Small assembly cells need a compact electric gripper with two parallel jaws to pick machined and moulded parts up to about 25 mm wide. Users have no compressed air and no cabinet space for a separate drive. They want one cable to the robot, a force they can set, and fingers that they can change by hand. A part may be held at full force for hours. The cell keeps the supply on when the arm stops.

The gripper bolts by its side to existing brackets, or by its end to a robot wrist (ISO 9409-1-50-4-M6) through an adapter plate made to suit it. The cable is the cell's standard one: eight cores, shielded, 9 mm across. It carries power, Modbus RTU on RS485, two digital inputs and two outputs.

It is a mid-priced product, 500 a year. The maker is a small automation firm with its own machine shop and assembly bench. Local suppliers offer castings, mouldings, sheet metal, gears, rubber goods, surface treatment and circuit boards, and motion parts come from catalogues.

| Target or limit | Value |
|---|---|
| Stroke, both jaws together | 26 mm, closing to zero |
| Grip force at each fingertip | 35 N |
| Speed of each jaw | 50 mm/s |
| Part held by friction | 1 kg |
| Repeatability of position | 0.02 mm |
| Supply | 24 V DC, 2 A at most |
| Envelope, jaws open, without free cable | 105 mm along the travel, 55 mm deep, 180 mm high |
| Mass with fingers | 1.1 kg at most |
| Protection | IP20, dry indoor air |
| Side bracket | four M4 screws on 50 x 36 mm; two 3 mm dowels 50 mm apart on the pattern's long centre line |

## Design

Axes: z runs from base to fingertips, x along the jaw travel. The bracket is on the −y side.

**1. Three load cases.** Each jaw travels 13 mm and grips with 35 N. At peak motor torque that becomes 51 N (decision 3). If one finger alone meets a fixed object, it takes both jaws' share, 103 N. This jam case sizes the structure.

Bare aluminium at a friction of 0.15 holds 2 × 0.15 × 35 = 10.5 N, hardly more than the 9.8 N of a 1 kg part. Rubber at 0.6 holds 42 N, so each fingertip gets a 1 mm nitrile facing.

**2. An upright motor with one pinion between two racks.** A screw with opposite threads would hold without current. In line with a 48 mm motor, though, two 26 mm jaws and their travel need 48 + 52 + 26 = 126 mm, against 105 allowed. A motor laid below the screw needs a belt or spur gears, and an upright one needs bevel gears.

A pinion on an upright shaft drives both racks directly and keeps the jaws centred. When both fingers grip, the opposed racks cancel each other's side load, so the motor's own bearings suffice; decision 3 checks them in a jam. A small motor with a gearhead also fits, but 1° of gearhead play adds 5 × 0.0175 = 0.09 mm at each jaw.

**3. Pinion radius, set by shaft and torque.** The motor is a NEMA 17 stepper run in closed loop, with 0.50 Nm rated and 0.58 Nm peak. The next frame size, 57 mm, exceeds the depth limit.

- The pinion has module 0.5 and 20 teeth, so its pitch radius is 5 mm.
- Two jaws need 2 × 35 × 0.005 = 0.35 Nm. At an estimated efficiency of 0.89 that is 0.40 Nm.
- Rated torque gives 44 N a jaw, and peak torque 51 N.
- With 14 teeth, only 0.35 mm of metal remains between tooth root and shaft bore. With 24, the torque rises to 0.47 Nm and the margin nearly goes.
- 50 mm/s is 10 rad/s, or 95 rpm, which is slow for this motor.

In a jam one rack takes 0.58/0.005 = 116 N. Over 3.8 mm of full-depth contact, tooth bending is 116/(3.8 × 0.5 × 0.32) = 191 MPa, modest for tempered 42CrMo4, which yields at 650 MPa or more. The same load acts 14.5 mm beyond the middle of the motor's front bearing and bends the 5 mm steel shaft at 116/cos 20° × 14.5/(π × 5³/32) = 146 MPa, where even soft stainless steel bears 205 MPa. That bearing, a 625, takes 123 × 55.5/41 = 167 N, against about 380 N static.

**4. A 69 mm lever calls for ball guides.** The grip acts 69 mm above the guides. Suppose a plain slide used all 45 mm of jaw that stay inside the head at full opening. At a friction of 0.15 it would raise the torque to 0.35/0.96 × (1 + 2 × 0.15 × 69/45) = 0.53 Nm, above the rating.

Each jaw therefore rides on a 5 mm rail with two preloaded carriages at 16.5 mm centres. Each carriage carries 35 × 69.25/16.5 = 147 N, against 540 N dynamic. In a jam it carries 431 N, against 840 N static. The carriages span 32.5 mm and travel 13 mm, so the 55 mm rail leaves 4.75 mm at each end.

**5. Jaws that cover their own gearing.** Each jaw has a tail that lies on its rack and reaches the other jaw even at full opening. The two tails lie side by side as the channel's floor. This closes the mechanism without bellows or a sliding cover.

The jaws clear the head by 0.2 mm. Whether they stay clear when the carriages yield in a jam has to be tested. When closed, they butt. When open, each rack meets a 3 mm hardened pin.

**6. One block for motor and guides.** The mesh depends on the distance from motor pilot to rail. A 6 mm deck inside the housing carries the motor below and the rails above, with no joint between them. The centre distance can't be adjusted. Its scatter is estimated at 0.083 mm, and 0.07 mm taken off the pinion's teeth absorbs 0.07/(2 × tan 20°) = 0.096 mm. The price is play on reversal.

The housing is 64 × 46 mm. Its walls are 1.7 mm beside the motor and 10.5 mm at the ends, where the bracket's threads go.

**7. Fingers that slip on.** A 4 mm dowel places each finger. A screw with a 4 mm shoulder clocks it, 10.5 mm away. The finger's dowel hole is 0.02 mm oversize, so slipping a finger on or off doesn't load the small guides. In a jam the weakest section, the foot across the screw's counterbore, sees 103 × 51.25/(14.5 × 7.5²/6) = 39 MPa, low for 6061-T6, which yields at 240 MPa.

**8. Electronics under the motor.** A 41 mm square controller hangs on four spacers, small enough to pass up the motor's pocket. Its encoder chip reads a magnet on the rear shaft. The pinion turns only 149°, so the reading is absolute. With 14 bits, one count is 2 × 31.4/16,384 = 0.004 mm of gap.

Motor current sets the grip force. The driver chip faces the bottom cover and gives it heat through a soft pad. The cable enters by an M16 gland that grips the jacket and bonds the shield. Its thread in the housing is masked before anodising, since the oxide would insulate the gland. The cable's cores and the four motor leads plug in from below. No wire moves with the jaws.

**9. Making 500 a year**
- Housing, cover and fingers: milled from 6061-T6 bar. Casting tools would be spread over too few pieces. The housing's 8.5 mm pocket corners admit a 16 mm cutter, which still has to reach 77 mm.
- Jaws and guide head: milled from 7075-T6, hard anodised.
- Racks: milled from tempered 42CrMo4 as straight bars, so the tooth cutter runs out freely.
- Pinion: turned, broached, hobbed and hardened. It isn't ground.
- Magnet holder: turned brass. Facings: die-cut. Controller board: etched and populated by a board supplier.
- Bought: motor, ball guides, magnet, gland, connectors, spacers, pins, screws and thermal pad.

**10. Assembly**
1. Bond pinion and magnet holder to the motor shaft, and the magnet into its holder. Fit the spacers.
2. Slide the motor in from below and screw it down from above. Press in the head's dowels.
3. Lay the rails against their flanks, screw them down and press in the stop pins.
4. Mesh the racks one by one, in view. They are in time when both meet their pins together.
5. Grease guides and gearing. Press three dowels into each loose jaw on an anvil, never over the guides. Slide the jaws into each other and fit them to the racks as a pair.
6. Push the jaws shut and lower the head over them.
7. Fit controller and motor plug through the base, then gland and cable from the side, then pad and cover. The cable's plug is loaded outside the base.
8. Fit the fingers and calibrate.

Regreasing needs only fingers and head off. The motor's screws lie under the rails, so a motor change means removing jaws, racks and guides.

**11. Check against the brief**

| Target | Verdict |
|---|---|
| 26 mm stroke, closing to zero | Met: 2 × 13 mm; the facings meet as the jaws butt |
| 35 N | Met by calculation: 44 N rated anywhere in the stroke |
| Force that can be set | To be tested: motor current against force, calibrated on each unit over the whole stroke, since the springs named below add a force that changes with the opening |
| Fingers changed by hand | Met, with a 2 mm hex key: one screw each, with fresh threadlocker, and a slip fit on the dowel |
| 50 mm/s | To be tested: torque at 95 rpm |
| 1 kg by friction | Met by calculation for a steady hold of a dry part gripped near its centre of mass: 42 N against 9.8 N; oily parts to be tested |
| 0.02 mm | To be tested from one side; missed on reversal, with 2 × 0.07 = 0.14 mm of play in the gap, or 2 × (0.07 + 2 × 0.083 × tan 20°) = 0.26 mm at the widest centre distance, until the springs named below hold each rack against one flank of the pinion's teeth, then to be tested from both sides |
| 24 V, 2 A | Met by calculation: 0.58 × 10 + 2 × 2.2 × 1.41² = 14.5 W at the motor, 0.6 A; inrush to be tested |
| Hours at full grip | To be tested: about 6 W over 0.029 m² at 10 W/m²K warms the case by 21 K |
| Envelope | Met: 93 x 46 x 162.5 mm |
| 1.1 kg | Met by estimate: 900 g plus 85 g of fingers; to be weighed |
| IP20 | Met: the seams are under 1 mm, though fine dust passes |
| Bracket and wrist | Met: M4 threads on 50 x 36 mm with dowel hole and slot; M4 on 56 x 38 mm in the base for the adapter, without dowels there, so the position at the wrist must be taught again after a change |
| Cable and signals | Met: two cores for supply, two for RS485, four for inputs and outputs |
| Mid price | Not shown: parts and work have to be costed at 500 a year before release, against a price that the buyer has to name |

One weak spot can't stay: a hold without power is missed. There is no brake, so the jaws let go of the part if power fails, and 1 kg can fall on a hand or foot. Before release, the jaws need springs that push them shut and keep a 1 kg part in the grip of a moving arm without current, with the closing current cut so that a jam stays at 103 N. A steady hold takes 9.8/(2 × 0.6) = 8.2 N from each spring. The arm's acceleration adds to that, and the buyer has to name it. The springs' place has to be worked out too: at full opening the head leaves only 3.3 mm behind each rack, where a spring would have to give way by 13 mm. Neither the springs nor the lower current is in the model yet.

Two more stay open until the buyer answers. There is no safety input, so the cell must stop the jaws by bus or digital input, and neither is a safe stop for jaws that can pinch with 103 N. What does the cell's risk assessment demand? A safe stop would need a circuit that cuts the motor current, and a core to signal it. Inputs and outputs share the supply's 0 V, because eight cores leave none for an isolated common. Do the robot's signals allow that?

design.py (build123d, millimetres) builds the pieces and their assembly, and ends with product, the parts list, where each made piece names the folder of its shop programs. Its other words: bodies: what moves as one, the first standing still; joins: how the copies of a body hold; joints: a tree, each at 0 in the pose drawn; stops: copies that meet at the end of a range; couples: gears, screws, belts and cables; cables: drawn only; order: each copy with the way it comes from, and how far; show: about six seconds of the product at work; carries: the load of its use; yearly: how many are made in a year; spec: the ratings, loads, sizes and flows of such a product; aside: pushed off its place meanwhile; drives: what moves each axis; tools: tool points with their payload. Part 1 of 2:

FILE: design.py
"""A closed-loop stepper turns one pinion between two racks. Each rack rides on two ball carriages
and carries its jaw. The jaws' tails lie side by side as the channel's floor, and cover the gearing."""
from collections import namedtuple
from math import acos, cos, pi, radians, sin, tan

from build123d import *


BASE = (Align.CENTER, Align.CENTER, Align.MIN)
HANG = (Align.CENTER, Align.CENTER, Align.MAX)


def grid(dx, dy):
    """The four corners of a centred hole pattern."""
    return [(-dx / 2, -dy / 2), (dx / 2, -dy / 2), (dx / 2, dy / 2), (-dx / 2, dy / 2)]


def oblong(width, depth, radius=0, at=(0, 0)):
    """Corners (x, y, radius) of a rectangle, anticlockwise."""
    return [(at[0] + x, at[1] + y, radius) for x, y in grid(width, depth)]


def octagon(width, depth, cut, radius=0):
    """Corners (x, y, radius) of a rectangle with chamfered corners, anticlockwise."""
    x, y = width / 2, depth / 2
    half = [(cut - x, -y), (x - cut, -y), (x, cut - y), (x, y - cut)]
    return [(side * u, side * v, radius) for side in (1, -1) for u, v in half]


def turned(corners):
    """The corners turned half round about the centre."""
    return [(-x, -y, radius) for x, y, radius in corners]


# Metric screws by size: ISO 261 pitch, tap drill, ISO 273 clearance, ISO 4762 head and key
PITCH = {2: 0.4, 2.5: 0.45, 3: 0.5, 4: 0.7, 16: 1.5}
TAP_DRILL = {2: 1.6, 2.5: 2.05, 3: 2.5, 4: 3.3, 16: 14.5}
CLEARANCE = {2: 2.4, 2.5: 2.9, 3: 3.4, 4: 4.5}
CAP_HEAD = {2: 3.8, 2.5: 4.5, 3: 5.5, 4: 7}
CAP_KEY = {2: 1.5, 2.5: 2, 3: 2.5, 4: 3}
COUNTERBORE = {2: 4.2, 2.5: 5.5, 3: 6, 4: 7.5}
TAP_RUNOUT = 3  # pitches of drilled hole under a blind thread
REAM_RUNOUT = 0.6
DRILL_POINT = 140
PIN_TIGHT = 0.02  # a pin pressed into aluminium has its hole reamed so much under size

# Housing
BODY_W, BODY_D, BODY_CORNER = 64, 46, 2.5
BODY_OUTLINE = octagon(BODY_W, BODY_D, BODY_CORNER)
HOUSING_H = 88
EDGE = 0.5
LEAD_IN = 0.3
MOUNT_M, MOUNT_DEPTH = 4, 6
MOUNT_DX, MOUNT_DZ, MOUNT_Z = 50, 36, HOUSING_H / 2
MOUNT_HOLES = [(x, MOUNT_Z + z) for x, z in grid(MOUNT_DX, MOUNT_DZ)]
MOUNT_PIN, MOUNT_PIN_DEPTH, MOUNT_SLOT = 3, 3, 5
BASE_HOLES = grid(56, 38)  # threads for a wrist adapter
POCKET_W, POCKET_D, POCKET_R = 43, 42.6, 8.5  # room for motor and board
POCKET_OUTLINE = oblong(POCKET_W, POCKET_D, POCKET_R)
BAY_W, BAY_D, BAY_R, BAY_H = 54, 20, 5.5, 37  # cable way past the board
BAY_OUTLINE = oblong(BAY_W, BAY_D, BAY_R)

# Guide head
HEAD_H = 17
CHANNEL_W, CHANNEL_DEPTH = 22, 8.5
FLOOR_Z = HEAD_H - CHANNEL_DEPTH
HEAD_SCREW_M, HEAD_SCREW_L, HEAD_SCREW_SINK = 4, 25, 5
HEAD_SCREWS = grid(51, 36)
HEAD_THREAD = 10
HEAD_DOWEL, HEAD_DOWEL_L, HEAD_DOWEL_X = 2, 10, 29
HEAD_DOWEL_PIN = HEAD_DOWEL + PIN_TIGHT  # an oversize pin, pressed into the housing's H7 hole
HEAD_DOWEL_HOLE = 2.1  # in the head: its play takes up the scatter of the dowels' distance
HEAD_DOWELS = [(-HEAD_DOWEL_X, 0), (HEAD_DOWEL_X, 0)]
DOWEL_SPARE = 0.5  # room beyond a dowel's free end
HEAD_DOWEL_SEAT = HEAD_DOWEL_L / 2 + DOWEL_SPARE

# Jaws: x runs outward from the face on which they butt
STROKE = 26
TRAVEL = STROKE / 2
OPENING = 6
SEAM = 0.2  # a jaw touches neither the head nor the other jaw's tail
JAW_L, JAW_W, JAW_H = 26, CHANNEL_W - 2 * SEAM, 9.3
JAW_OUTLINE = [(0, -JAW_W / 2, 0), (JAW_L - EDGE, -JAW_W / 2, 0), (JAW_L, EDGE - JAW_W / 2, 0),
               (JAW_L, JAW_W / 2 - EDGE, 0), (JAW_L - EDGE, JAW_W / 2, 0), (0, JAW_W / 2, 0)]

# Ball guides MGN5C, one rail and two carriages a jaw; a carriage is rated 540 N dynamic and 840 N static
GUIDE_H, GUIDE_Y = 6, 13
RAIL_L, RAIL_W, RAIL_H, RAIL_PITCH, RAIL_SINK_D, RAIL_SINK = 55, 5, 3.6, 15, 3.6, 0.8
RACE_R, RACE_Z = 0.5, 2.4
RAIL_HOLES = [(n - 1.5) * RAIL_PITCH for n in range(4)]
RAIL_SCREWS = [(side * x, side * GUIDE_Y) for side in (1, -1) for x in RAIL_HOLES]
CARRIAGE_L, CARRIAGE_W, CARRIAGE_H, CARRIAGE_BODY, CARRIAGE_HOLES, CARRIAGE_THREAD = 16, 12, 4.5, 9.6, (-4, 4), 1.5
CARRIAGE_PITCH = 16.5
CARRIAGES = [(side * CARRIAGE_PITCH - TRAVEL) / 2 for side in (-1, 1)]
CARRIAGE_SCREWS = [(x, GUIDE_Y + y) for x in CARRIAGES for y in CARRIAGE_HOLES]
GUIDE_SCREW_M, RAIL_SCREW_L, RAIL_THREAD, CARRIAGE_SCREW_L, CARRIAGE_SCREW_SINK = 2, 6, 3.9, 3, 2.3

# Rack and pinion, ISO 53 profile; the rack's z = 0 lies on its carriages, and its lip against their datum side
MODULE, TEETH, PRESSURE_ANGLE = 0.5, 20, 20
BACKLASH = 0.07  # off the pinion's teeth: it takes up the scatter of the centre distance, which can't be set
PITCH_R = MODULE * TEETH / 2
TOOTH_PITCH = pi * MODULE
DEDENDUM = 1.25 * MODULE
TOOTH_LEAD = 0.6  # chamfer on the ends with which the teeth slide into mesh
MM_PER_DEGREE = radians(PITCH_R)
PINION_FACE, PINION_ANGLE = 6, -OPENING / MM_PER_DEGREE
RACK_T, RACK_LIP, RACK_TIP, RACK_END, RACK_BACK = 4, 1.5, -20.5, 10, 20
RACK_FRONT, RACK_SHOULDER = PITCH_R - MODULE, GUIDE_Y - CARRIAGE_W / 2
RACK_GAPS = range(-12, 3)  # tooth gaps, counted in pitches from the jaw's face
RACK_OUTLINE = [(RACK_END, RACK_BACK, 1), (RACK_TIP, RACK_BACK, 1), (RACK_TIP, RACK_FRONT, 0), (RACK_END, RACK_FRONT, 0)]
RACK_SLOT_AT, RACK_HOLE_AT = (-9, 9), (7, 9)  # one dowel places the jaw by a round hole, the other clocks it by a slot
RACK_DOWELS, RACK_SCREWS = [RACK_SLOT_AT, RACK_HOLE_AT], [(x, 14) for x in (-4.5, 6)]
RACK_DOWEL, RACK_DOWEL_L, TAIL_SEAT = 3, 6, 2.5
RACK_DOWEL_HOLE = RACK_DOWEL + 0.02  # the jaw's m6 pins slip into the rack with no load on the ball guides
RACK_SLOT_L, RACK_SLOT_W = 4, RACK_DOWEL_HOLE
RACK_SCREW_M, RACK_SCREW_L, RACK_SCREW_SINK = 2.5, 5, 2.7
STOP_PIN, STOP_PIN_L, STOP_SEAT, STOP_Y = 3, 14, 6, 6.5  # the rack's end meets it at full opening
STOP_X = RACK_END + TRAVEL + STOP_PIN / 2
STOP_PINS = [(STOP_X, STOP_Y), (-STOP_X, -STOP_Y)]

# A jaw's tail lies on its rack, and reaches the other jaw even at full opening
TAIL_T, TAIL_W, TAIL_STEP, TAIL_BACK, TAIL_R = 4.5, 13, -12, 19, 4.5
TAIL_Z = -SEAM - TAIL_T
TAIL_OUTLINE = [(-STROKE, SEAM / 2, 0), (RACK_END, SEAM / 2, 0), (RACK_END, TAIL_BACK, 1), (TAIL_STEP, TAIL_BACK, 1),
                (TAIL_STEP, TAIL_W, TAIL_R), (-STROKE, TAIL_W, 1)]

# Room for guides and gearing in head and housing; the deck under it carries the rails above and the motor below
SILL_GAP = 0.3  # the head passes over the closed jaws
ROOM_L, ROOM_W, ROOM_R, ROOM_H = 2 * (JAW_L + SILL_GAP), 41, 2.1, FLOOR_Z + SEAM
HEAD_ROOM = oblong(ROOM_L, ROOM_W, ROOM_R)
WELL_L, DOWEL_BOSS, DOWEL_BOSS_X = 59.4, 8, HEAD_DOWEL_X - 1.5 * HEAD_DOWEL
WELL_END = [(WELL_L / 2, -ROOM_W / 2, ROOM_R), (WELL_L / 2, -DOWEL_BOSS / 2, ROOM_R), (DOWEL_BOSS_X, -DOWEL_BOSS / 2, 1),
            (DOWEL_BOSS_X, DOWEL_BOSS / 2, 1), (WELL_L / 2, DOWEL_BOSS / 2, ROOM_R), (WELL_L / 2, ROOM_W / 2, ROOM_R)]
WELL_OUTLINE = WELL_END + turned(WELL_END)
BED_W, BED_DEPTH, DECK_T = 6, 1, 6  # each rail lies against the outer flank of its bed
RAIL_BEDS = [oblong(WELL_L, BED_W, ROOM_R, (0, side * (GUIDE_Y + (RAIL_W - BED_W) / 2))) for side in (1, -1)]
RAIL_Z = HOUSING_H + FLOOR_Z - TAIL_T - RACK_T - GUIDE_H
DECK_Z = RAIL_Z + BED_DEPTH
POCKET_H = DECK_Z - DECK_T

# Fingers: x as on the jaw
FINGER_H, FINGER_W = 56.5, 22
FOOT_T = 7.5
SHANK_IN, SHANK_OUT = 4, 13.5
TIP_H, TIP_T, TAPER_H = 10.5, 6, 14
FINGER_FILLET = 1.6
FACING_T, FACING_H = 1, TIP_H - EDGE  # rubber on the tip: at a friction of 0.6 the grip holds 4 times the payload
FACING_OUTLINE = oblong(FACING_H, FINGER_W, EDGE)
FINGER_OUTLINE = [(SEAM, 0, 0), (JAW_L, 0, 0), (JAW_L, FOOT_T, 0.5), (SHANK_OUT, FOOT_T, FINGER_FILLET),
                  (SHANK_OUT, FINGER_H - TAPER_H, 10), (TIP_T, FINGER_H, 1), (FACING_T, FINGER_H, EDGE), (FACING_T, FINGER_H - TIP_H, 0),
                  (SHANK_IN, FINGER_H - TIP_H, FINGER_FILLET), (SHANK_IN, FOOT_T, FINGER_FILLET), (SEAM, FOOT_T, 0)]
FINGER_DOWEL, FINGER_DOWEL_X = 4, 8.5
FINGER_SCREW_M, FINGER_SCREW_X = 3, 19
FINGER_DOWEL_L, FINGER_SCREW_SINK = 8, 3.2
FINGER_DOWEL_HOLE = FINGER_DOWEL + 0.02  # the finger slips on and off its m6 pin with no load on the ball guides
# The screw's ground shoulder fits reamed seats in foot and jaw, and clocks the finger about its dowel
SHOULDER_D, SHOULDER_PLAY, SHOULDER_L, SHOULDER_SEAT, FINGER_THREAD = 4, 0.02, 6, 2.4, 7

# Stepper with a NEMA 17 face: z = 0 is its front face
MOTOR_W, MOTOR_L, MOTOR_CORNER, MOTOR_CAP = 42, 48, 6.5, 9
MOTOR_OUTLINE = octagon(MOTOR_W, MOTOR_W, MOTOR_CORNER, 3)
MOTOR_PILOT, MOTOR_PILOT_H, PILOT_PLAY = 22, 2, 0.04
MOTOR_HOLES = grid(31, 31)
MOTOR_SCREW_M, MOTOR_SCREW_L, MOTOR_SCREW_SINK, MOTOR_THREAD = 3, 6, 4.2, 7  # the heads lie below the rails
SHAFT_D, SHAFT_FLAT, SHAFT_FRONT, SHAFT_REAR = 5, 2, 14.5, 4.5
ROTOR_D, ROTOR_L, AIR_GAP = 22, 28, 0.2
BEARING_D, BEARING_W, BEARING_RING = 16, 5, 8.5  # 625
OUTLET_L, OUTLET_W, OUTLET_H = 4.5, 10, 6  # where the leads leave the rear cap
BOND_GAP = 0.05  # on the diameter, for retaining compound
MOTOR_REAR_Z = POCKET_H - MOTOR_L

# Encoder magnet
MAGNET_D, MAGNET_H = 6, 2.5
HOLDER_D, HOLDER_L, HOLDER_GAP = 9, 6.8, 0.5
HOLDER_Z = MOTOR_REAR_Z - HOLDER_GAP - HOLDER_L

# Controller on spacers behind the motor, its encoder chip 1 mm under the magnet
BOARD_T, BOARD_HOLE, BOARD_SCREW_L = 1.6, 3.2, 6
SPACER_AF, SPACER_STUD, SHORT_SPACER = 5, 6, 10
CONTROLLER_W, CONTROLLER_R, NOTCH_W, NOTCH_X = 41, 7, 19, -18
CONTROLLER_OUTLINE = oblong(CONTROLLER_W, CONTROLLER_W, CONTROLLER_R) + [
    (-CONTROLLER_W / 2, NOTCH_W / 2, 1), (NOTCH_X, NOTCH_W / 2, 1), (NOTCH_X, -NOTCH_W / 2, 1), (-CONTROLLER_W / 2, -NOTCH_W / 2, 1)]
CONTROLLER_Z = MOTOR_REAR_Z - SHORT_SPACER - BOARD_T
DRIVER_W, DRIVER_L, DRIVER_H, DRIVER_AT = 4.4, 9.7, 1.1, (3, -14)  # HTSSOP-28
PAD_W, PAD_L, PAD_T, PAD_SQUEEZE = 4, 8, 3, 0.75  # motor, spacers and board stray by 0.6 in height

# JST PH top-entry connectors, facing the cover
PIN_PITCH, SOCKET_END, PLUG_END, SOCKET_W, SOCKET_H, PLUGGED = 2, 2.95, 1.9, 5, 6.6, 4.8
SOCKET_WALL, PLUG_GRIP, PLUG_KEY, PLUG_TIGHT = 0.5, 2, 1.5, 0.04
CABLE_WAYS, MOTOR_WAYS = 8, 4
CABLE_SOCKET_AT, MOTOR_SOCKET_AT = (4, 4.5), (15, 0)
CORE_D, CORE_BEND = 1.3, 4.3

# Bottom cover
COVER_T, COVER_SINK, COVER_PLAY = 3, 0.2, 0.2
RECESS_W, RECESS_CORNER, RECESS_H = 58.4, 8, COVER_T + COVER_SINK
RECESS_OUTLINE = octagon(RECESS_W, POCKET_D, RECESS_CORNER, BAY_R)
COVER_OUTLINE = octagon(RECESS_W - COVER_PLAY, POCKET_D - COVER_PLAY, RECESS_CORNER, BAY_R)
COVER_SCREW_M, COVER_SCREW_L, COVER_SCREW_HEAD, COVER_THREAD = 2.5, 8, 5.6, 6
COVER_SCREWS = grid(50, 24)
NEST_DEPTH, NEST_OUTLINE = PAD_T / 2, oblong(PAD_W + 1, PAD_L + 1, 1.6, DRIVER_AT)
BOSS_OUTLINE = oblong(PAD_W + 4, PAD_L + 4, 2.6, DRIVER_AT)
BOSS_TOP = CONTROLLER_Z - DRIVER_H - (PAD_T - PAD_SQUEEZE) + NEST_DEPTH - COVER_SINK

# Cable gland, M16 x 1.5 to EN 60423: z runs outward from the housing's wall
GLAND_M, GLAND_Z, GLAND_AF, GLAND_CORNERS = 16, 19.5, 20, 22.6
GLAND_HEX_H, GLAND_L = 5, 22
NUT_D, NUT_START, NUT_HEX_START, NUT_HEX_H, NUT_DOME = 19.5, 5.5, 9.5, 3.5, 4
GLAND_STUD, GLAND_NECK_END, GLAND_BORE, SEAL_D, NUT_LIP = 5, 13, 10, 13, 1.5
SEAL_SQUEEZE = 0.3  # of the insert's wall, on the jacket
CABLE_D, CABLE_OUT = 9, 68.5


def draw(corners):
    """A face through corners (x, y, radius), each rounded by its radius."""
    with BuildSketch(mode=Mode.PRIVATE) as outline:
        Polygon(*[corner[:2] for corner in corners], align=None)
        for x, y, radius in corners:
            if radius:
                fillet(outline.vertices().sort_by_distance((x, y, 0))[0], radius)
    return outline.sketch


def point_length(d):
    """The height of a drill's cone."""
    return d / 2 / tan(radians(DRILL_POINT / 2))


def ream_drill(d):
    """The drill that goes before a reamer."""
    return round(d - 0.2, 1)


def stepped_hole(d, depth, drill, drill_depth):
    """The room of a blind hole under z = 0: finished to depth, drilled further."""
    with BuildPart(mode=Mode.PRIVATE) as hole:
        with BuildSketch(Plane.XZ):
            Polygon((0, 0), (0, -drill_depth - point_length(drill)), (drill / 2, -drill_depth), (drill / 2, -depth),
                    (d / 2, -depth), (d / 2, 0), align=None)
        revolve(axis=Axis.Z)
    return hole.part


def tapped_hole(m, depth):
    return stepped_hole(m, depth, TAP_DRILL[m], depth + TAP_RUNOUT * PITCH[m])


def reamed_hole(d, depth):
    return stepped_hole(d, depth, ream_drill(d), depth + REAM_RUNOUT)


def lead_in(d):
    """The room of a chamfer at the mouth of a hole under z = 0."""
    with BuildPart(mode=Mode.PRIVATE) as mouth:
        Cone(d / 2 - LEAD_IN, d / 2 + LEAD_IN, 2 * LEAD_IN, align=HANG)
    return mouth.part


def make_housing():
    front = Plane.XZ.offset(BODY_D / 2)
    mount_thread, head_thread = tapped_hole(MOUNT_M, MOUNT_DEPTH), tapped_hole(HEAD_SCREW_M, HEAD_THREAD)
    cover_thread, pin_seat = tapped_hole(COVER_SCREW_M, COVER_THREAD), reamed_hole(MOUNT_PIN, MOUNT_PIN_DEPTH)
    dowel_seat, stop_seat = reamed_hole(HEAD_DOWEL, HEAD_DOWEL_L / 2), reamed_hole(STOP_PIN - PIN_TIGHT, STOP_SEAT)
    rail_thread, thread_mouth, pin_mouth = tapped_hole(GUIDE_SCREW_M, RAIL_THREAD), lead_in(MOUNT_M), lead_in(MOUNT_PIN)
    with BuildPart() as housing:
        extrude(draw(BODY_OUTLINE), HOUSING_H)
        chamfer(housing.edges().group_by(Axis.Z)[0], EDGE)
        # Motor pocket, cable bay and the cover's recess
        extrude(draw(POCKET_OUTLINE), POCKET_H, mode=Mode.SUBTRACT)
        extrude(draw(BAY_OUTLINE), BAY_H, mode=Mode.SUBTRACT)
        extrude(draw(RECESS_OUTLINE), RECESS_H, mode=Mode.SUBTRACT)
        chamfer(housing.faces().sort_by(Axis.Z)[0].inner_wires()[0].edges(), LEAD_IN)
        with Locations(*[Location((x, y, RECESS_H), (180, 0, 0)) for x, y in COVER_SCREWS]):
            add(cover_thread, mode=Mode.SUBTRACT)
        with Locations(*[Location((x, y, 0), (180, 0, 0)) for x, y in BASE_HOLES]):
            add(mount_thread, mode=Mode.SUBTRACT)
        # Well for the guides; its deck has the rails' beds, the NEMA 17 seat and the head's threads
        extrude(Plane.XY.offset(DECK_Z) * draw(WELL_OUTLINE), HOUSING_H - DECK_Z, mode=Mode.SUBTRACT)
        for bed in RAIL_BEDS:
            extrude(Plane.XY.offset(RAIL_Z) * draw(bed), BED_DEPTH, mode=Mode.SUBTRACT)
        with Locations(Location((0, 0, POCKET_H), (180, 0, 0))):
            CounterSinkHole(MOTOR_PILOT / 2, MOTOR_PILOT / 2 + LEAD_IN, DECK_T, 90)
        with Locations((0, 0, DECK_Z)):
            with Locations(*MOTOR_HOLES):
                CounterBoreHole(CLEARANCE[MOTOR_SCREW_M] / 2, COUNTERBORE[MOTOR_SCREW_M] / 2, MOTOR_SCREW_SINK, DECK_T)
            with Locations(*HEAD_SCREWS):
                add(head_thread, mode=Mode.SUBTRACT)
            with Locations(*STOP_PINS):
                add(stop_seat, mode=Mode.SUBTRACT)
        with Locations(*[(x, y, RAIL_Z) for x, y in RAIL_SCREWS]):
            add(rail_thread, mode=Mode.SUBTRACT)
        with Locations(*[(x, y, HOUSING_H) for x, y in HEAD_DOWELS]):
            add(dowel_seat, mode=Mode.SUBTRACT)
        # Mounting face: four threads and a dowel hole with chamfered mouths, and a dowel slot
        with Locations(front):
            with Locations(*MOUNT_HOLES):
                add(mount_thread, mode=Mode.SUBTRACT)
                add(thread_mouth, mode=Mode.SUBTRACT)
            with Locations((-MOUNT_DX / 2, MOUNT_Z)):
                add(pin_seat, mode=Mode.SUBTRACT)
                add(pin_mouth, mode=Mode.SUBTRACT)
        with BuildSketch(front):
            with Locations((MOUNT_DX / 2, MOUNT_Z)):
                SlotOverall(MOUNT_SLOT, MOUNT_PIN)
        extrude(amount=-MOUNT_PIN_DEPTH, mode=Mode.SUBTRACT)
        # Gland thread, M16 x 1.5 to EN 60423
        with BuildSketch(Plane.YZ):
            with Locations((0, GLAND_Z)):
                Circle(GLAND_M / 2)
        extrude(amount=-BODY_W / 2, mode=Mode.SUBTRACT)
    return housing.part


def make_guide_head():
    dowel_seat = reamed_hole(HEAD_DOWEL_HOLE, HEAD_DOWEL_SEAT)
    with BuildPart() as head:
        extrude(draw(BODY_OUTLINE), HEAD_H)
        chamfer(head.edges().group_by(Axis.Z)[-1], EDGE)
        with Locations((0, 0, HEAD_H)):
            Box(BODY_W, CHANNEL_W, CHANNEL_DEPTH, align=HANG, mode=Mode.SUBTRACT)
            with Locations(*HEAD_SCREWS):
                CounterBoreHole(CLEARANCE[HEAD_SCREW_M] / 2, COUNTERBORE[HEAD_SCREW_M] / 2, HEAD_SCREW_SINK)
        # The room for racks and tails leaves a sill of the floor at each end
        extrude(draw(HEAD_ROOM), ROOM_H, mode=Mode.SUBTRACT)
        with Locations(*[Location((x, y, 0), (180, 0, 0)) for x, y in HEAD_DOWELS]):
            add(dowel_seat, mode=Mode.SUBTRACT)
    return head.part


def make_jaw():
    finger_seat, rack_seat = reamed_hole(FINGER_DOWEL - PIN_TIGHT, FINGER_DOWEL_L / 2), reamed_hole(RACK_DOWEL - PIN_TIGHT, TAIL_SEAT)
    shoulder_seat = reamed_hole(SHOULDER_D, SHOULDER_SEAT)
    block, tail = draw(JAW_OUTLINE), draw(TAIL_OUTLINE)
    with BuildPart() as jaw:
        extrude(block, JAW_H)
        chamfer(jaw.edges().group_by(Axis.Z)[-1], LEAD_IN)
        with Locations((FINGER_DOWEL_X, 0, JAW_H)):
            add(finger_seat, mode=Mode.SUBTRACT)
        with Locations((FINGER_SCREW_X, 0, JAW_H)):
            Hole(FINGER_SCREW_M / 2)
            add(shoulder_seat, mode=Mode.SUBTRACT)
        # The tail, a seam lower than the sole, with screws and dowels to the rack
        with BuildSketch():
            add(block)
            add(tail, mode=Mode.INTERSECT)
        extrude(amount=-SEAM)
        extrude(Plane.XY.offset(TAIL_Z) * tail, TAIL_T)
        with Locations(*[(x, y, -SEAM) for x, y in RACK_SCREWS]):
            CounterBoreHole(CLEARANCE[RACK_SCREW_M] / 2, COUNTERBORE[RACK_SCREW_M] / 2, RACK_SCREW_SINK)
        with Locations(*[Location((x, y, TAIL_Z), (180, 0, 0)) for x, y in RACK_DOWELS]):
            add(rack_seat, mode=Mode.SUBTRACT)
    return jaw.part


def make_rack():
    flank = tan(radians(PRESSURE_ANGLE))
    mouth, root = TOOTH_PITCH / 4 + MODULE * flank, TOOTH_PITCH / 4 - DEDENDUM * flank
    with BuildPart() as rack:
        extrude(draw(RACK_OUTLINE), RACK_T)
        with Locations((RACK_TIP, RACK_FRONT)):
            Box(RACK_END - RACK_TIP, RACK_SHOULDER - RACK_FRONT, RACK_LIP, align=(Align.MIN, Align.MIN, Align.MAX))
        chamfer(rack.edges().group_by(Axis.Z)[0].sort_by(Axis.Y)[0], TOOTH_LEAD)
        with BuildSketch():
            with Locations(*[(gap * TOOTH_PITCH, PITCH_R) for gap in RACK_GAPS]):
                Polygon((-mouth, -MODULE), (mouth, -MODULE), (root, DEDENDUM), (-root, DEDENDUM), align=None)
        extrude(amount=RACK_T, both=True, mode=Mode.SUBTRACT)
        with Locations((0, 0, RACK_T)):
            with Locations(*CARRIAGE_SCREWS):
                CounterBoreHole(CLEARANCE[GUIDE_SCREW_M] / 2, COUNTERBORE[GUIDE_SCREW_M] / 2, CARRIAGE_SCREW_SINK)
            with Locations(*RACK_SCREWS):
                Hole(RACK_SCREW_M / 2)
            with Locations(RACK_HOLE_AT):
                Hole(RACK_DOWEL_HOLE / 2)
        with BuildSketch():
            with Locations(RACK_SLOT_AT):
                SlotOverall(RACK_SLOT_L, RACK_SLOT_W)
        extrude(amount=RACK_T, mode=Mode.SUBTRACT)
    return rack.part


def polar(radius, angle):
    return radius * cos(angle), radius * sin(angle)


def make_pinion():
    base_r, root_r, tip_r = PITCH_R * cos(radians(PRESSURE_ANGLE)), PITCH_R - DEDENDUM, PITCH_R + MODULE

    def involute(radius):
        angle = acos(base_r / radius)
        return tan(angle) - angle

    half_base = (TOOTH_PITCH / 2 - BACKLASH) / (2 * PITCH_R) + involute(PITCH_R)
    radii = [base_r + (tip_r - base_r) * (step / 5) ** 2 for step in range(6)]
    flank = [polar(radius, half_base - involute(radius)) for radius in radii]
    other_flank = [(x, -y) for x, y in flank]
    with BuildSketch() as tooth:
        with BuildLine():
            Polyline(flank[0], (0, 0), other_flank[0])
            Spline(*other_flank)
            ThreePointArc(other_flank[-1], (tip_r, 0), flank[-1])
            Spline(*flank)
        make_face()
    with BuildPart() as pinion:
        with BuildSketch():
            Circle(root_r)
            with PolarLocations(0, TEETH):
                add(tooth.sketch)
        extrude(amount=PINION_FACE)
        # Lead-in for the racks
        with BuildSketch(Plane.XZ):
            with Locations((tip_r, PINION_FACE)):
                Polygon((-2 * TOOTH_LEAD, TOOTH_LEAD), (TOOTH_LEAD, -2 * TOOTH_LEAD), (TOOTH_LEAD, TOOTH_LEAD), align=None)
        revolve(axis=Axis.Z, mode=Mode.SUBTRACT)
        # D bore for the motor's flatted shaft
        with BuildSketch():
            Circle((SHAFT_D + BOND_GAP) / 2)
            split(bisect_by=Plane.YZ.offset(SHAFT_FLAT + BOND_GAP / 2), keep=Keep.BOTTOM)
        extrude(amount=PINION_FACE, mode=Mode.SUBTRACT)
    return pinion.part


def make_finger():
    dowel_seat = reamed_hole(FINGER_DOWEL_HOLE, FINGER_DOWEL_L / 2 + DOWEL_SPARE)
    with BuildPart() as finger:
        extrude(Plane.XZ * draw(FINGER_OUTLINE), FINGER_W / 2, both=True)
        # Shoulder screw and dowel to the jaw
        with Locations((FINGER_SCREW_X, 0, FOOT_T)):
            CounterBoreHole(SHOULDER_D / 2, COUNTERBORE[SHOULDER_D] / 2, FINGER_SCREW_SINK, FOOT_T)
        with Locations(Location((FINGER_DOWEL_X, 0, 0), (180, 0, 0))):
            add(dowel_seat, mode=Mode.SUBTRACT)
    return finger.part


def make_finger_facing():
    with BuildPart() as facing:
        extrude(draw(FACING_OUTLINE), FACING_T)
    return facing.part


def make_bottom_cover():
    with BuildPart() as cover:
        extrude(draw(COVER_OUTLINE), COVER_T)
        chamfer(cover.edges().group_by(Axis.Z)[-1], LEAD_IN)
        # A boss takes the driver's heat, with a nest for the pad
        extrude(draw(BOSS_OUTLINE), BOSS_TOP)
        extrude(Plane.XY.offset(BOSS_TOP) * draw(NEST_OUTLINE), -NEST_DEPTH, mode=Mode.SUBTRACT)
        with Locations(*[Location((x, y, 0), (180, 0, 0)) for x, y in COVER_SCREWS]):
            CounterSinkHole(CLEARANCE[COVER_SCREW_M] / 2, COVER_SCREW_HEAD / 2, counter_sink_angle=90)
    return cover.part


def make_magnet_holder():
    with BuildPart() as holder:
        Cylinder(HOLDER_D / 2, HOLDER_L, align=BASE)
        with Locations(Rotation(180, 0, 0)):
            CounterBoreHole((SHAFT_D + BOND_GAP) / 2, (MAGNET_D + BOND_GAP) / 2, MAGNET_H)
        rims = holder.edges().filter_by(GeomType.CIRCLE).group_by(Axis.Z)
        chamfer(rims[0] + rims[-1], LEAD_IN)
    return holder.part


def make_controller_board():
    with BuildPart() as board:
        extrude(draw(CONTROLLER_OUTLINE), BOARD_T)
        with Locations(*MOTOR_HOLES):
            Hole(BOARD_HOLE / 2)
    return board.part


# Bought parts

def make_motor_front_cap():
    with BuildPart() as cap:
        extrude(draw(MOTOR_OUTLINE), -MOTOR_CAP)
        Cylinder((MOTOR_PILOT - PILOT_PLAY) / 2, MOTOR_PILOT_H, align=BASE)
        chamfer(cap.edges().group_by(Axis.Z)[-1], LEAD_IN)
        with Locations(Location((0, 0, -MOTOR_CAP), (180, 0, 0))):
            CounterBoreHole(BEARING_RING / 2 + 1, BEARING_D / 2, MOTOR_CAP)
        with Locations(*MOTOR_HOLES):
            Hole(MOTOR_SCREW_M / 2, MOTOR_THREAD)
    return cap.part


def make_motor_stator():
    poles, pole_w, shoe, yoke_d = 8, 4, 1.2, 36
    with BuildPart() as stator:
        extrude(draw(octagon(MOTOR_W, MOTOR_W, MOTOR_CORNER + 1)), MOTOR_L - 2 * MOTOR_CAP)
        Hole(ROTOR_D / 2 + AIR_GAP)
        with BuildSketch():
            Circle(yoke_d / 2)
            Circle(ROTOR_D / 2 + AIR_GAP + shoe, mode=Mode.SUBTRACT)
            with PolarLocations(yoke_d / 2, poles):
                Rectangle(yoke_d / 2, pole_w, mode=Mode.SUBTRACT)
        extrude(amount=MOTOR_L, mode=Mode.SUBTRACT)
    return stator.part


def make_motor_rear_cap():
    with BuildPart() as cap:
        extrude(draw(MOTOR_OUTLINE), MOTOR_CAP)
        with Locations((MOTOR_W / 2, 0, 0)):
            Box(OUTLET_L, OUTLET_W, OUTLET_H, align=(Align.MIN, Align.CENTER, Align.MIN))
        with Locations((0, 0, MOTOR_CAP)):
            CounterBoreHole(BEARING_RING / 2 + 1, BEARING_D / 2, MOTOR_CAP - MOTOR_PILOT_H)
        with Locations(*MOTOR_HOLES):
            Hole(MOTOR_SCREW_M / 2, MOTOR_THREAD)
    return cap.part


def make_motor_rotor():
    with BuildPart() as rotor:
        with Locations((0, 0, SHAFT_FRONT)):
            Cylinder(SHAFT_D / 2, SHAFT_FRONT + MOTOR_L + SHAFT_REAR, align=HANG)
        chamfer(rotor.edges().filter_by(GeomType.CIRCLE), LEAD_IN)
        with Locations(Rotation(0, 0, PINION_ANGLE) * Location((SHAFT_FLAT, 0, SHAFT_FRONT))):
            Box(SHAFT_D, SHAFT_D, PINION_FACE, align=(Align.MIN, Align.CENTER, Align.MAX), mode=Mode.SUBTRACT)
        with Locations((0, 0, -BEARING_W)):
            Cylinder(SHAFT_D / 2 + 1, MOTOR_L - MOTOR_PILOT_H - 2 * BEARING_W, align=HANG)
        with Locations((0, 0, -MOTOR_L / 2)):
            Cylinder(ROTOR_D / 2, ROTOR_L)
    return rotor.part


def ring(outside, bore, height):
    with BuildPart() as part:
        Cylinder(outside / 2, height, align=BASE)
        Hole(bore / 2)
    return part.part


def make_bearing_inner_ring():
    return ring(BEARING_RING, SHAFT_D, BEARING_W)


def make_bearing_outer_ring():
    return ring(BEARING_D, BEARING_RING + 2 * AIR_GAP, BEARING_W)


def make_guide_rail():
    with BuildPart() as rail:
        Box(RAIL_L, RAIL_W, RAIL_H, align=BASE)
        chamfer(rail.edges().filter_by(Axis.X), 0.15)
        with Locations(*[(0, side * RAIL_W / 2, RACE_Z) for side in (1, -1)]):
            Cylinder(RACE_R, RAIL_L, rotation=(0, 90, 0), mode=Mode.SUBTRACT)
        with Locations(*[(x, 0, RAIL_H) for x in RAIL_HOLES]):
            CounterBoreHole(CLEARANCE[GUIDE_SCREW_M] / 2, RAIL_SINK_D / 2, RAIL_SINK)
    return rail.part


def make_guide_carriage():
    ball_gap, cap_step = 0.02, 0.2
    screw_thread = stepped_hole(GUIDE_SCREW_M, CARRIAGE_THREAD, TAP_DRILL[GUIDE_SCREW_M], CARRIAGE_THREAD + PITCH[GUIDE_SCREW_M])
    with BuildPart() as carriage:
        Box(CARRIAGE_BODY, CARRIAGE_W, CARRIAGE_H, align=HANG)
        with Locations((0, 0, -cap_step)):
            Box(CARRIAGE_L, CARRIAGE_W - 2 * cap_step, CARRIAGE_H - cap_step, align=HANG)
        with Locations((0, 0, RAIL_H + ball_gap - GUIDE_H)):
            Box(CARRIAGE_L, RAIL_W + 2 * ball_gap, RAIL_H, align=HANG, mode=Mode.SUBTRACT)
        with Locations(*[(0, side * RAIL_W / 2, RACE_Z - GUIDE_H) for side in (1, -1)]):
            Cylinder(RACE_R - ball_gap, CARRIAGE_BODY, rotation=(0, 90, 0))
        with Locations(*[(0, y) for y in CARRIAGE_HOLES]):
            add(screw_thread, mode=Mode.SUBTRACT)
    return carriage.part


def pin(d, length, edge):
    with BuildPart() as part:
        Cylinder(d / 2, length, align=BASE)
        chamfer(part.edges().filter_by(GeomType.CIRCLE), edge)
    return part.part


def make_dowel(d, length):
    return pin(d, length, d / 10)


def make_magnet():
    return pin(MAGNET_D, MAGNET_H, 0.2)


def make_cap_screw(m, length):
    with BuildPart() as screw:
        Cylinder(CAP_HEAD[m] / 2, m, align=BASE)
        Cylinder(m / 2, length, align=HANG)
        rims = screw.edges().filter_by(GeomType.CIRCLE).group_by(Axis.Z)
        chamfer(rims[0] + rims[-1], m / 10)
        with BuildSketch(Plane.XY.offset(m)):
            RegularPolygon(CAP_KEY[m] / 2, 6, major_radius=False)
        extrude(amount=-0.55 * m, mode=Mode.SUBTRACT)
    return screw.part


def make_rail_screw():
    head_d, head_h, recess, recess_w = 3, 0.6, 1.8, 0.4
    with BuildPart() as screw:
        Cylinder(head_d / 2, head_h, align=BASE)
        Cylinder(GUIDE_SCREW_M / 2, RAIL_SCREW_L, align=HANG)
        rims = screw.edges().filter_by(GeomType.CIRCLE).group_by(Axis.Z)
        chamfer(rims[0] + rims[-1], GUIDE_SCREW_M / 10)
        with BuildSketch(Plane.XY.offset(head_h)):
            Rectangle(recess, recess_w)
            Rectangle(recess_w, recess)
        extrude(amount=-recess / 2, mode=Mode.SUBTRACT)
    return screw.part


def make_finger_screw():
    head_h, key = 3, 2
    with BuildPart() as screw:
        Cylinder(CAP_HEAD[SHOULDER_D] / 2, head_h, align=BASE)
        Cylinder((SHOULDER_D - SHOULDER_PLAY) / 2, SHOULDER_L, align=HANG)
        Cylinder(FINGER_SCREW_M / 2, SHOULDER_L + FINGER_THREAD, align=HANG)
        rims = screw.edges().filter_by(GeomType.CIRCLE).group_by(Axis.Z)
        chamfer(rims[0] + rims[-1], LEAD_IN)
        with BuildSketch(Plane.XY.offset(head_h)):
            RegularPolygon(key / 2, 6, major_radius=False)
        extrude(amount=-key, mode=Mode.SUBTRACT)
    return screw.part


def make_cover_screw():
    key = 1.5
    with BuildPart() as screw:
        Cylinder(COVER_SCREW_M / 2, COVER_SCREW_L, align=HANG)
        chamfer(screw.edges().group_by(Axis.Z)[0], COVER_SCREW_M / 10)
        Cone(COVER_SCREW_M / 2, COVER_SCREW_HEAD / 2, (COVER_SCREW_HEAD - COVER_SCREW_M) / 2, align=HANG)
        with BuildSketch():
            RegularPolygon(key / 2, 6, major_radius=False)
        extrude(amount=-0.8 * key, mode=Mode.SUBTRACT)
    return screw.part


def make_spacer(length):
    with BuildPart() as spacer:
        with BuildSketch():
            RegularPolygon(SPACER_AF / 2, 6, major_radius=False)
        extrude(amount=-length)
        Cylinder(MOTOR_SCREW_M / 2, SPACER_STUD, align=BASE)
        chamfer(spacer.edges().group_by(Axis.Z)[-1], LEAD_IN)
        with Locations((0, 0, -length)):
            Hole(MOTOR_SCREW_M / 2, MOTOR_THREAD)
    return spacer.part


def plug_section(ways, tight=0):
    """The keyed section of a plug, its row of contacts along y."""
    with BuildSketch(mode=Mode.PRIVATE) as section:
        Rectangle(SOCKET_W - 2 * SOCKET_WALL + tight, PIN_PITCH * (ways - 1) + 2 * PLUG_END + tight)
        Rectangle(SOCKET_W / 2, PLUG_KEY, align=(Align.MIN, Align.CENTER))
    return section.sketch


def make_socket(ways):
    """Its mouth is at z = 0, open downward."""
    with BuildPart() as socket:
        Box(SOCKET_W, PIN_PITCH * (ways - 1) + 2 * SOCKET_END, SOCKET_H, align=BASE)
        extrude(plug_section(ways), PLUGGED, mode=Mode.SUBTRACT)
    return socket.part


def make_plug(ways):
    section = plug_section(ways, PLUG_TIGHT)
    with BuildPart() as plug:
        extrude(section, PLUGGED)
        extrude(section, -PLUG_GRIP)
    return plug.part


def make_driver_chip():
    with BuildPart() as chip:
        Box(DRIVER_W, DRIVER_L, DRIVER_H, align=HANG)
    return chip.part


def make_thermal_pad():
    with BuildPart() as pad:
        Box(PAD_W, PAD_L, PAD_T, align=HANG)
    return pad.part


def gland_hexagon(start, height):
    """A spanner hexagon with turned corners."""
    with BuildPart(mode=Mode.PRIVATE) as hexagon:
        with Locations((0, 0, start)):
            Cylinder(GLAND_CORNERS / 2, height, align=BASE)
        chamfer(hexagon.edges().filter_by(GeomType.CIRCLE), 0.8)
        with BuildSketch(Plane.XY.offset(start)):
            RegularPolygon(GLAND_AF / 2, 6, major_radius=False)
        extrude(amount=height, mode=Mode.INTERSECT)
    return hexagon.part


def make_gland_body():
    with BuildPart() as body:
        add(gland_hexagon(0, GLAND_HEX_H))
        with Locations((0, 0, -GLAND_STUD)):
            Cylinder(GLAND_M / 2, GLAND_STUD + GLAND_NECK_END, align=BASE)
        chamfer(body.edges().group_by(Axis.Z)[0], EDGE)
        Hole(GLAND_BORE / 2)
    return body.part


def make_gland_insert():
    with BuildPart() as insert:
        with Locations((0, 0, GLAND_NECK_END)):
            Cylinder(SEAL_D / 2, GLAND_L - NUT_LIP - GLAND_NECK_END, align=BASE)
            Cylinder(GLAND_BORE / 2, GLAND_L - EDGE - GLAND_NECK_END, align=BASE)
        Hole(CABLE_D / 2 - SEAL_SQUEEZE, GLAND_L)
    return insert.part


def make_gland_nut():
    with BuildPart() as nut:
        with Locations((0, 0, NUT_START)):
            Cylinder(NUT_D / 2, GLAND_L - NUT_START, align=BASE)
        fillet(nut.edges().group_by(Axis.Z)[-1], NUT_DOME)
        add(gland_hexagon(NUT_HEX_START, NUT_HEX_H))
        Hole(GLAND_M / 2, GLAND_NECK_END + PITCH[GLAND_M])
        Hole(SEAL_D / 2, GLAND_L - NUT_LIP)
        Hole(GLAND_BORE / 2, GLAND_L)
    return nut.part

# Places in the product
JAW_Z = HOUSING_H + FLOOR_Z + SEAM
GRIP_Z = JAW_Z + JAW_H + FINGER_H - TIP_H / 2
FLIP = Rotation(180, 0, 0)
JAWS = [Rotation(0, 0, turn) * Location((OPENING, 0, JAW_Z)) for turn in (0, 180)]
BEARINGS = [Location((0, 0, z)) for z in (POCKET_H - BEARING_W, MOTOR_REAR_Z + MOTOR_PILOT_H)]
GLAND = Location((-BODY_W / 2, 0, GLAND_Z), (0, -90, 0))
MOUTH_Z = CONTROLLER_Z - SOCKET_H
CABLE_PORT, MOTOR_PORT = Location((*CABLE_SOCKET_AT, MOUTH_Z)), Location((*MOTOR_SOCKET_AT, MOUTH_Z))

if __name__ == "__main__":
    jaw, rack, finger, facing = make_jaw(), make_rack(), make_finger(), make_finger_facing()
    inner_ring, outer_ring = make_bearing_inner_ring(), make_bearing_outer_ring()
    head_screw, motor_screw = make_cap_screw(HEAD_SCREW_M, HEAD_SCREW_L), make_cap_screw(MOTOR_SCREW_M, MOTOR_SCREW_L)
    rack_screw, finger_screw = make_cap_screw(RACK_SCREW_M, RACK_SCREW_L), make_finger_screw()
    board_screw, cover_screw = make_cap_screw(MOTOR_SCREW_M, BOARD_SCREW_L), make_cover_screw()
    head_dowel, stop_pin = make_dowel(HEAD_DOWEL_PIN, HEAD_DOWEL_L), make_dowel(STOP_PIN, STOP_PIN_L)
    rack_dowel, finger_dowel = make_dowel(RACK_DOWEL, RACK_DOWEL_L), make_dowel(FINGER_DOWEL, FINGER_DOWEL_L)
    rail, carriage, short_spacer = make_guide_rail(), make_guide_carriage(), make_spacer(SHORT_SPACER)
    rail_screw, carriage_screw = make_rail_screw(), make_cap_screw(GUIDE_SCREW_M, CARRIAGE_SCREW_L)
    assembly = Compound(children=[
        Location((0, 0, 0)) * make_housing(),  # Housing-1
        Location((0, 0, HOUSING_H)) * make_guide_head(),  # Guide head-1
        *[Location((x, y, HOUSING_H + HEAD_H - HEAD_SCREW_SINK)) * head_screw for x, y in HEAD_SCREWS],  # Head screw
        *[Location((x, y, HOUSING_H - HEAD_DOWEL_L / 2)) * head_dowel for x, y in HEAD_DOWELS],  # Head dowel
        *[Location((x, y, DECK_Z - STOP_SEAT)) * stop_pin for x, y in STOP_PINS],  # Stop pin
        *[Location((0, side * GUIDE_Y, RAIL_Z)) * rail for side in (1, -1)],  # Guide rail
        *[Location((x, y, RAIL_Z + RAIL_H - RAIL_SINK)) * rail_screw for x, y in RAIL_SCREWS],  # Rail screw
        *[place * Location((x, GUIDE_Y, TAIL_Z - RACK_T)) * carriage for place in JAWS for x in CARRIAGES],  # Guide carriage
        *[place * Location((x, y, TAIL_Z - CARRIAGE_SCREW_SINK)) * carriage_screw for place in JAWS for x, y in CARRIAGE_SCREWS],  # Carriage screw
        *[place * jaw for place in JAWS],  # Jaw
        *[place * Location((0, 0, TAIL_Z - RACK_T)) * rack for place in JAWS],  # Rack
        *[place * Location((x, y, TAIL_Z + TAIL_SEAT - RACK_DOWEL_L)) * rack_dowel for place in JAWS for x, y in RACK_DOWELS],  # Rack dowel
        *[place * Location((x, y, -SEAM - RACK_SCREW_SINK)) * rack_screw for place in JAWS for x, y in RACK_SCREWS],  # Rack screw
        *[place * Location((0, 0, JAW_H)) * finger for place in JAWS],  # Finger
        *[place * Location((0, 0, JAW_H + FINGER_H - TIP_H + FACING_H / 2), (0, 90, 0)) * facing for place in JAWS],  # Finger facing
        *[place * Location((FINGER_DOWEL_X, 0, JAW_H - FINGER_DOWEL_L / 2)) * finger_dowel for place in JAWS],  # Finger dowel
        *[place * Location((FINGER_SCREW_X, 0, JAW_H + FOOT_T - FINGER_SCREW_SINK)) * finger_screw for place in JAWS],  # Finger screw
        Location((0, 0, POCKET_H)) * make_motor_front_cap(),  # Motor front cap-1
        Location((0, 0, MOTOR_REAR_Z + MOTOR_CAP)) * make_motor_stator(),  # Motor stator-1
        Location((0, 0, MOTOR_REAR_Z)) * make_motor_rear_cap(),  # Motor rear cap-1
        Location((0, 0, POCKET_H)) * make_motor_rotor(),  # Motor rotor-1
        *[place * outer_ring for place in BEARINGS],  # Bearing outer ring
        *[place * inner_ring for place in BEARINGS],  # Bearing inner ring
        *[Location((x, y, DECK_Z - MOTOR_SCREW_SINK)) * motor_screw for x, y in MOTOR_HOLES],  # Motor screw
        Location((0, 0, POCKET_H + SHAFT_FRONT - PINION_FACE), (0, 0, PINION_ANGLE)) * make_pinion(),  # Pinion-1
        Location((0, 0, HOLDER_Z)) * make_magnet_holder(),  # Magnet holder-1
        Location((0, 0, HOLDER_Z)) * make_magnet(),  # Encoder magnet-1
        *[Location((x, y, MOTOR_REAR_Z)) * short_spacer for x, y in MOTOR_HOLES],  # Short spacer
        Location((0, 0, CONTROLLER_Z)) * make_controller_board(),  # Controller board-1
        *[Location((x, y, CONTROLLER_Z)) * FLIP * board_screw for x, y in MOTOR_HOLES],  # Board screw
        Location((*DRIVER_AT, CONTROLLER_Z)) * make_driver_chip(),  # Driver chip-1
        Location((*DRIVER_AT, CONTROLLER_Z - DRIVER_H)) * make_thermal_pad(),  # Thermal pad-1
        CABLE_PORT * make_socket(CABLE_WAYS),  # Cable socket-1
        CABLE_PORT * make_plug(CABLE_WAYS),  # Cable plug-1
        MOTOR_PORT * make_socket(MOTOR_WAYS),  # Motor socket-1
        MOTOR_PORT * make_plug(MOTOR_WAYS),  # Motor plug-1
        Location((0, 0, COVER_SINK)) * make_bottom_cover(),  # Bottom cover-1
        *[Location((x, y, COVER_SINK)) * FLIP * cover_screw for x, y in COVER_SCREWS],  # Cover screw
        GLAND * make_gland_body(),  # Gland body-1
        GLAND * make_gland_insert(),  # Gland insert-1
        GLAND * make_gland_nut(),  # Gland nut-1
    ])


def copies(name, count, first=1):
    return [f"{name}-{number}" for number in range(first, first + count)]


def thread(male, m, start, end, at=(0, 0)):
    return {"male": male, "d": m, "pitch": PITCH[m], "from": [*at, start], "to": [*at, end]}


def spacer(length):
    return {"bought": f"brass hexagon standoff M3 x {length}, male-female", "material": "brass", "finish": "brass",
            "threads": [thread(True, MOTOR_SCREW_M, 0, SPACER_STUD), thread(False, MOTOR_SCREW_M, -length, MOTOR_THREAD - length)]}


def dowel(d, length):
    return {"bought": f"hardened dowel pin ISO 8734, {d} x {length}, m6", "material": "bearing steel 100Cr6", "finish": "steel"}


def connector(name, grams):
    return {"bought": name, "material": "PA6", "finish": "#e8e2d0 plastic", "grams": grams}


def on_jaw(name, each, number):
    """The copies of a piece that belong to one jaw."""
    return copies(name, each, each * (number - 1) + 1)


def slide(number):
    """A jaw and what carries it."""
    counts = {"Jaw": 1, "Rack": 1, "Rack dowel": 2, "Finger dowel": 1, "Rack screw": 2, "Guide carriage": 2, "Carriage screw": 4}
    return [copy for name, each in counts.items() for copy in on_jaw(name, each, number)]


def jaw_body(number):
    return slide(number) + [f"{name}-{number}" for name in ("Finger", "Finger facing", "Finger screw")]


def rail_steps(number, side):
    """A guide is laid against its flank; each half is screwed down with the carriages run to the other end."""
    carriages, screws = on_jaw("Guide carriage", 2, number), on_jaw("Rail screw", 4, number)
    run = (RAIL_L - CARRIAGE_L - CARRIAGE_PITCH) / 2
    return [{"put": [f"Guide rail-{number}", *carriages], "from": UP, "travel": 15},
            *[{"put": half, "from": UP, "travel": 15, "aside": {copy: [side * (TRAVEL / 2 - OPENING + end * run), 0, 0] for copy in carriages}}
              for half, end in ((screws[:2], 1), (screws[2:], -1))]]


def contacts(at, ways):
    """Where the wires enter a plug, from -y to +y."""
    return [(at[0], at[1] + PIN_PITCH * (way - (ways - 1) / 2), MOUTH_Z - PLUG_GRIP) for way in range(ways)]


def wire(d, colour, *stations):
    return {"d": d, "finish": f"{colour} plastic", "through": [["frame", list(at), list(way)] for at, way in stations]}


def supply_cable():
    """Shielded PUR cable with eight cores, from the robot through the gland."""
    return wire(CABLE_D, "black", *[((x - BODY_W / 2, 0, GLAND_Z), RIGHT) for x in (-CABLE_OUT, -GLAND_L, GLAND_STUD)])


def cable_cores():
    """Down past the controller's notch and in a slack wave under it: straightened, they reach over 20 mm out of the base."""
    lay_r, start_x, wave_h = 2.4, GLAND_STUD - BODY_W / 2, 3
    lay = sorted(polar(lay_r, 2 * pi * (core + 0.25) / CABLE_WAYS) for core in range(CABLE_WAYS))
    colours = ("grey", "blue", "brown", "white", "yellow", "green", "black", "red")
    cores = []
    for colour, (u, v), (x, y, z) in zip(colours, lay, contacts(CABLE_SOCKET_AT, CABLE_WAYS)):
        bend, fan_y, low = CORE_BEND + 0.75 * (lay_r + v), y - CABLE_SOCKET_AT[1], z - CORE_BEND
        first, last = start_x + bend + CORE_BEND, x - CORE_BEND
        cores.append(wire(CORE_D, colour, ((start_x, u, GLAND_Z + v), RIGHT), ((start_x + bend, u, GLAND_Z + v - bend), DOWN),
                          ((first, fan_y, low), RIGHT), (((first + last) / 2, (fan_y + y) / 2, low + wave_h), RIGHT),
                          ((last, y, low), RIGHT), ((x, y, z), UP)))
    return cores


def motor_leads():
    """From the rear cap, down the bay, and in a half loop up into the plug."""
    return [wire(CORE_D, colour, ((x + 2 * CORE_BEND, y, MOTOR_REAR_Z), DOWN), ((x + 2 * CORE_BEND, y, z), DOWN),
                 ((x + CORE_BEND, y, z - CORE_BEND), LEFT), ((x, y, z), UP))
            for colour, (x, y, z) in zip(("red", "blue", "green", "black"), contacts(MOTOR_SOCKET_AT, MOTOR_WAYS))]


UP, DOWN, LEFT, RIGHT = [0, 0, 1], [0, 0, -1], [-1, 0, 0], [1, 0, 0]
GRIP_FORCE, PAYLOAD_KG, JAW_SPEED = 35, 1, 50
RATED_TORQUE, PEAK_TORQUE = 0.5, 0.58  # at sine currents of 1.7 and 2 A peak
MESH_EFFICIENCY, ROLLING_FRICTION = 0.96, 0.01  # greased spur teeth; ball carriages with their wipers
CARRIAGE_LOAD = (GRIP_Z - RAIL_Z - GUIDE_H) / CARRIAGE_PITCH  # for each newton at the fingertip, closing or opening: 147 N at full grip
EFFICIENCY = MESH_EFFICIENCY / (1 + 2 * ROLLING_FRICTION * CARRIAGE_LOAD)
NEWTONS_PER_NM = EFFICIENCY * 1000 / (2 * PITCH_R)
RATED_FORCE, PEAK_FORCE = (round(torque * NEWTONS_PER_NM) for torque in (RATED_TORQUE, PEAK_TORQUE))  # the full grip takes 0.4 Nm
JAW_RANGE = [-OPENING, TRAVEL - OPENING]
STEPPER = "stepper motor NEMA 17, 42 x 48, double shaft cut to length, both caps tapped, 1.8 deg, 0.62 Nm, 8 W (2.2 ohm and 1.5 A rms a phase, from a 24 V chopper)"
BALL_GUIDE = f"miniature linear ball guide MGN5C, rail {RAIL_L} long with two carriages, class H, light preload, with end wipers"
GLAND_UNIT = "EMC cable gland M16 x 1.5, nickel-plated brass, for cable of 5 to 10"
MOTOR_PARTS = ["Motor stator-1", "Motor front cap-1", "Motor rear cap-1", "Motor rotor-1", *copies("Bearing outer ring", 2), *copies("Bearing inner ring", 2)]

product = {
    "name": "ChangingTek electric parallel gripper",
    "yearly": 500,
    "pieces": {
        "Housing": {"folder": "housing", "material": "aluminium 6061-T6", "finish": "#d6d6d6 anodised aluminium"},
        "Guide head": {"folder": "guide_head", "material": "aluminium 7075-T6", "finish": "#909090 anodised aluminium"},
        "Jaw": {"folder": "jaw", "material": "aluminium 7075-T6", "finish": "#9a9a9a anodised aluminium"},
        "Rack": {"folder": "rack", "material": "alloy steel 42CrMo4", "finish": "blackened steel"},
        "Pinion": {"folder": "pinion", "material": "alloy steel 42CrMo4", "finish": "blackened steel"},
        "Finger": {"folder": "finger", "material": "aluminium 6061-T6", "finish": "#f0f0f0 paint"},
        "Finger facing": {"folder": "finger_facing", "material": "rubber NBR", "finish": "#f0f0f0 rubber"},
        "Bottom cover": {"folder": "bottom_cover", "material": "aluminium 6061-T6", "finish": "#d6d6d6 anodised aluminium"},
        "Magnet holder": {"folder": "magnet_holder", "material": "brass C360", "finish": "brass"},
        "Controller board": {"folder": "controller_board", "material": "FR4", "finish": "green plastic"},
        "Motor stator": {"bought": STEPPER, "material": "steel", "finish": "blackened steel", "grams": 200},
        "Motor front cap": {"bought": STEPPER, "material": "aluminium", "finish": "aluminium", "grams": 32,
                            "threads": [thread(False, MOTOR_SCREW_M, 0, -MOTOR_THREAD, at) for at in MOTOR_HOLES]},
        "Motor rear cap": {"bought": STEPPER, "material": "aluminium", "finish": "aluminium", "grams": 32,
                           "threads": [thread(False, MOTOR_SCREW_M, 0, MOTOR_THREAD, at) for at in MOTOR_HOLES]},
        "Motor rotor": {"bought": STEPPER, "material": "steel", "finish": "steel", "grams": 86},
        "Bearing outer ring": {"bought": STEPPER, "material": "steel", "finish": "steel", "grams": 3.5},
        "Bearing inner ring": {"bought": STEPPER, "material": "steel", "finish": "steel", "grams": 1.5},
        "Guide rail": {"bought": BALL_GUIDE, "material": "steel", "finish": "steel", "grams": 8},
        "Guide carriage": {"bought": BALL_GUIDE, "material": "steel", "finish": "steel", "grams": 5,
                           "threads": [thread(False, GUIDE_SCREW_M, 0, -CARRIAGE_THREAD, (0, y)) for y in CARRIAGE_HOLES]},
        "Encoder magnet": {"bought": f"encoder magnet {MAGNET_D} x {MAGNET_H}, NdFeB N35SH, diametrically magnetised", "material": "neodymium",
                           "finish": "nickel", "grams": 0.5},
        "Short spacer": spacer(SHORT_SPACER),
        "Driver chip": {"bought": "DRV8461 driver chip, HTSSOP-28, 65 V 3 A", "material": "epoxy", "finish": "black plastic", "grams": 0.1},
        "Thermal pad": {"bought": f"thermal gap pad {PAD_L} x {PAD_W} x {PAD_T}, 6 W/mK", "material": "silicone", "finish": "#8fa6c4 plastic", "grams": 0.2},
        "Cable socket": connector("JST B8B-PH-SM4-TB socket, 8 ways, 2 A", 1),
        "Cable plug": connector("JST PHR-8 plug, 8 ways, 2 A", 0.6),
        "Motor socket": connector("JST B4B-PH-SM4-TB socket, 4 ways, 2 A", 0.6),
        "Motor plug": connector("JST PHR-4 plug, 4 ways, 2 A", 0.3),
        "Gland body": {"bought": GLAND_UNIT, "material": "brass", "finish": "nickel", "grams": 20,
                       "threads": [thread(True, GLAND_M, 0, -GLAND_STUD), thread(True, GLAND_M, GLAND_HEX_H, GLAND_NECK_END)]},
        "Gland nut": {"bought": GLAND_UNIT, "material": "brass", "finish": "nickel", "grams": 14,
                      "threads": [thread(False, GLAND_M, NUT_START, GLAND_NECK_END + PITCH[GLAND_M])]},
        "Gland insert": {"bought": GLAND_UNIT, "material": "rubber NBR", "finish": "black rubber", "grams": 0.8},
        # All screws and spacers take medium threadlocker; the cap screws are class 12.9
        "Head screw": {"bought": f"ISO4762 M{HEAD_SCREW_M}x{HEAD_SCREW_L}", "finish": "blackened steel"},
        "Motor screw": {"bought": f"ISO4762 M{MOTOR_SCREW_M}x{MOTOR_SCREW_L}"},
        "Board screw": {"bought": f"ISO4762 M{MOTOR_SCREW_M}x{BOARD_SCREW_L}"},
        "Rack screw": {"bought": f"ISO4762 M{RACK_SCREW_M}x{RACK_SCREW_L}"},
        "Carriage screw": {"bought": f"ISO4762 M{GUIDE_SCREW_M}x{CARRIAGE_SCREW_L}"},
        "Rail screw": {"bought": f"precision pan head screw JCIS 10-70 No. 0, M{GUIDE_SCREW_M} x {RAIL_SCREW_L}", "material": "steel", "finish": "steel",
                       "threads": [thread(True, GUIDE_SCREW_M, 0, -RAIL_SCREW_L)]},
        "Finger screw": {"bought": f"socket shoulder screw, shoulder {SHOULDER_D} f9 x {SHOULDER_L}, thread M{FINGER_SCREW_M}", "material": "steel",
                         "finish": "blackened steel", "threads": [thread(True, FINGER_SCREW_M, -SHOULDER_L, -SHOULDER_L - FINGER_THREAD)]},
        "Cover screw": {"bought": f"ISO10642 M{COVER_SCREW_M}x{COVER_SCREW_L}"},
        "Head dowel": {"bought": f"hardened dowel pin, ground oversize, {HEAD_DOWEL_PIN:g} x {HEAD_DOWEL_L}", "material": "bearing steel 100Cr6", "finish": "steel"},
        "Rack dowel": dowel(RACK_DOWEL, RACK_DOWEL_L),
        "Finger dowel": dowel(FINGER_DOWEL, FINGER_DOWEL_L),
        "Stop pin": dowel(STOP_PIN, STOP_PIN_L),
    },
    "bodies": {
        "frame": ["Housing-1"],
        "rotor": ["Motor rotor-1", "Pinion-1", "Magnet holder-1", "Encoder magnet-1", *copies("Bearing inner ring", 2)],
        "right jaw": jaw_body(1),
        "left jaw": jaw_body(2),
    },
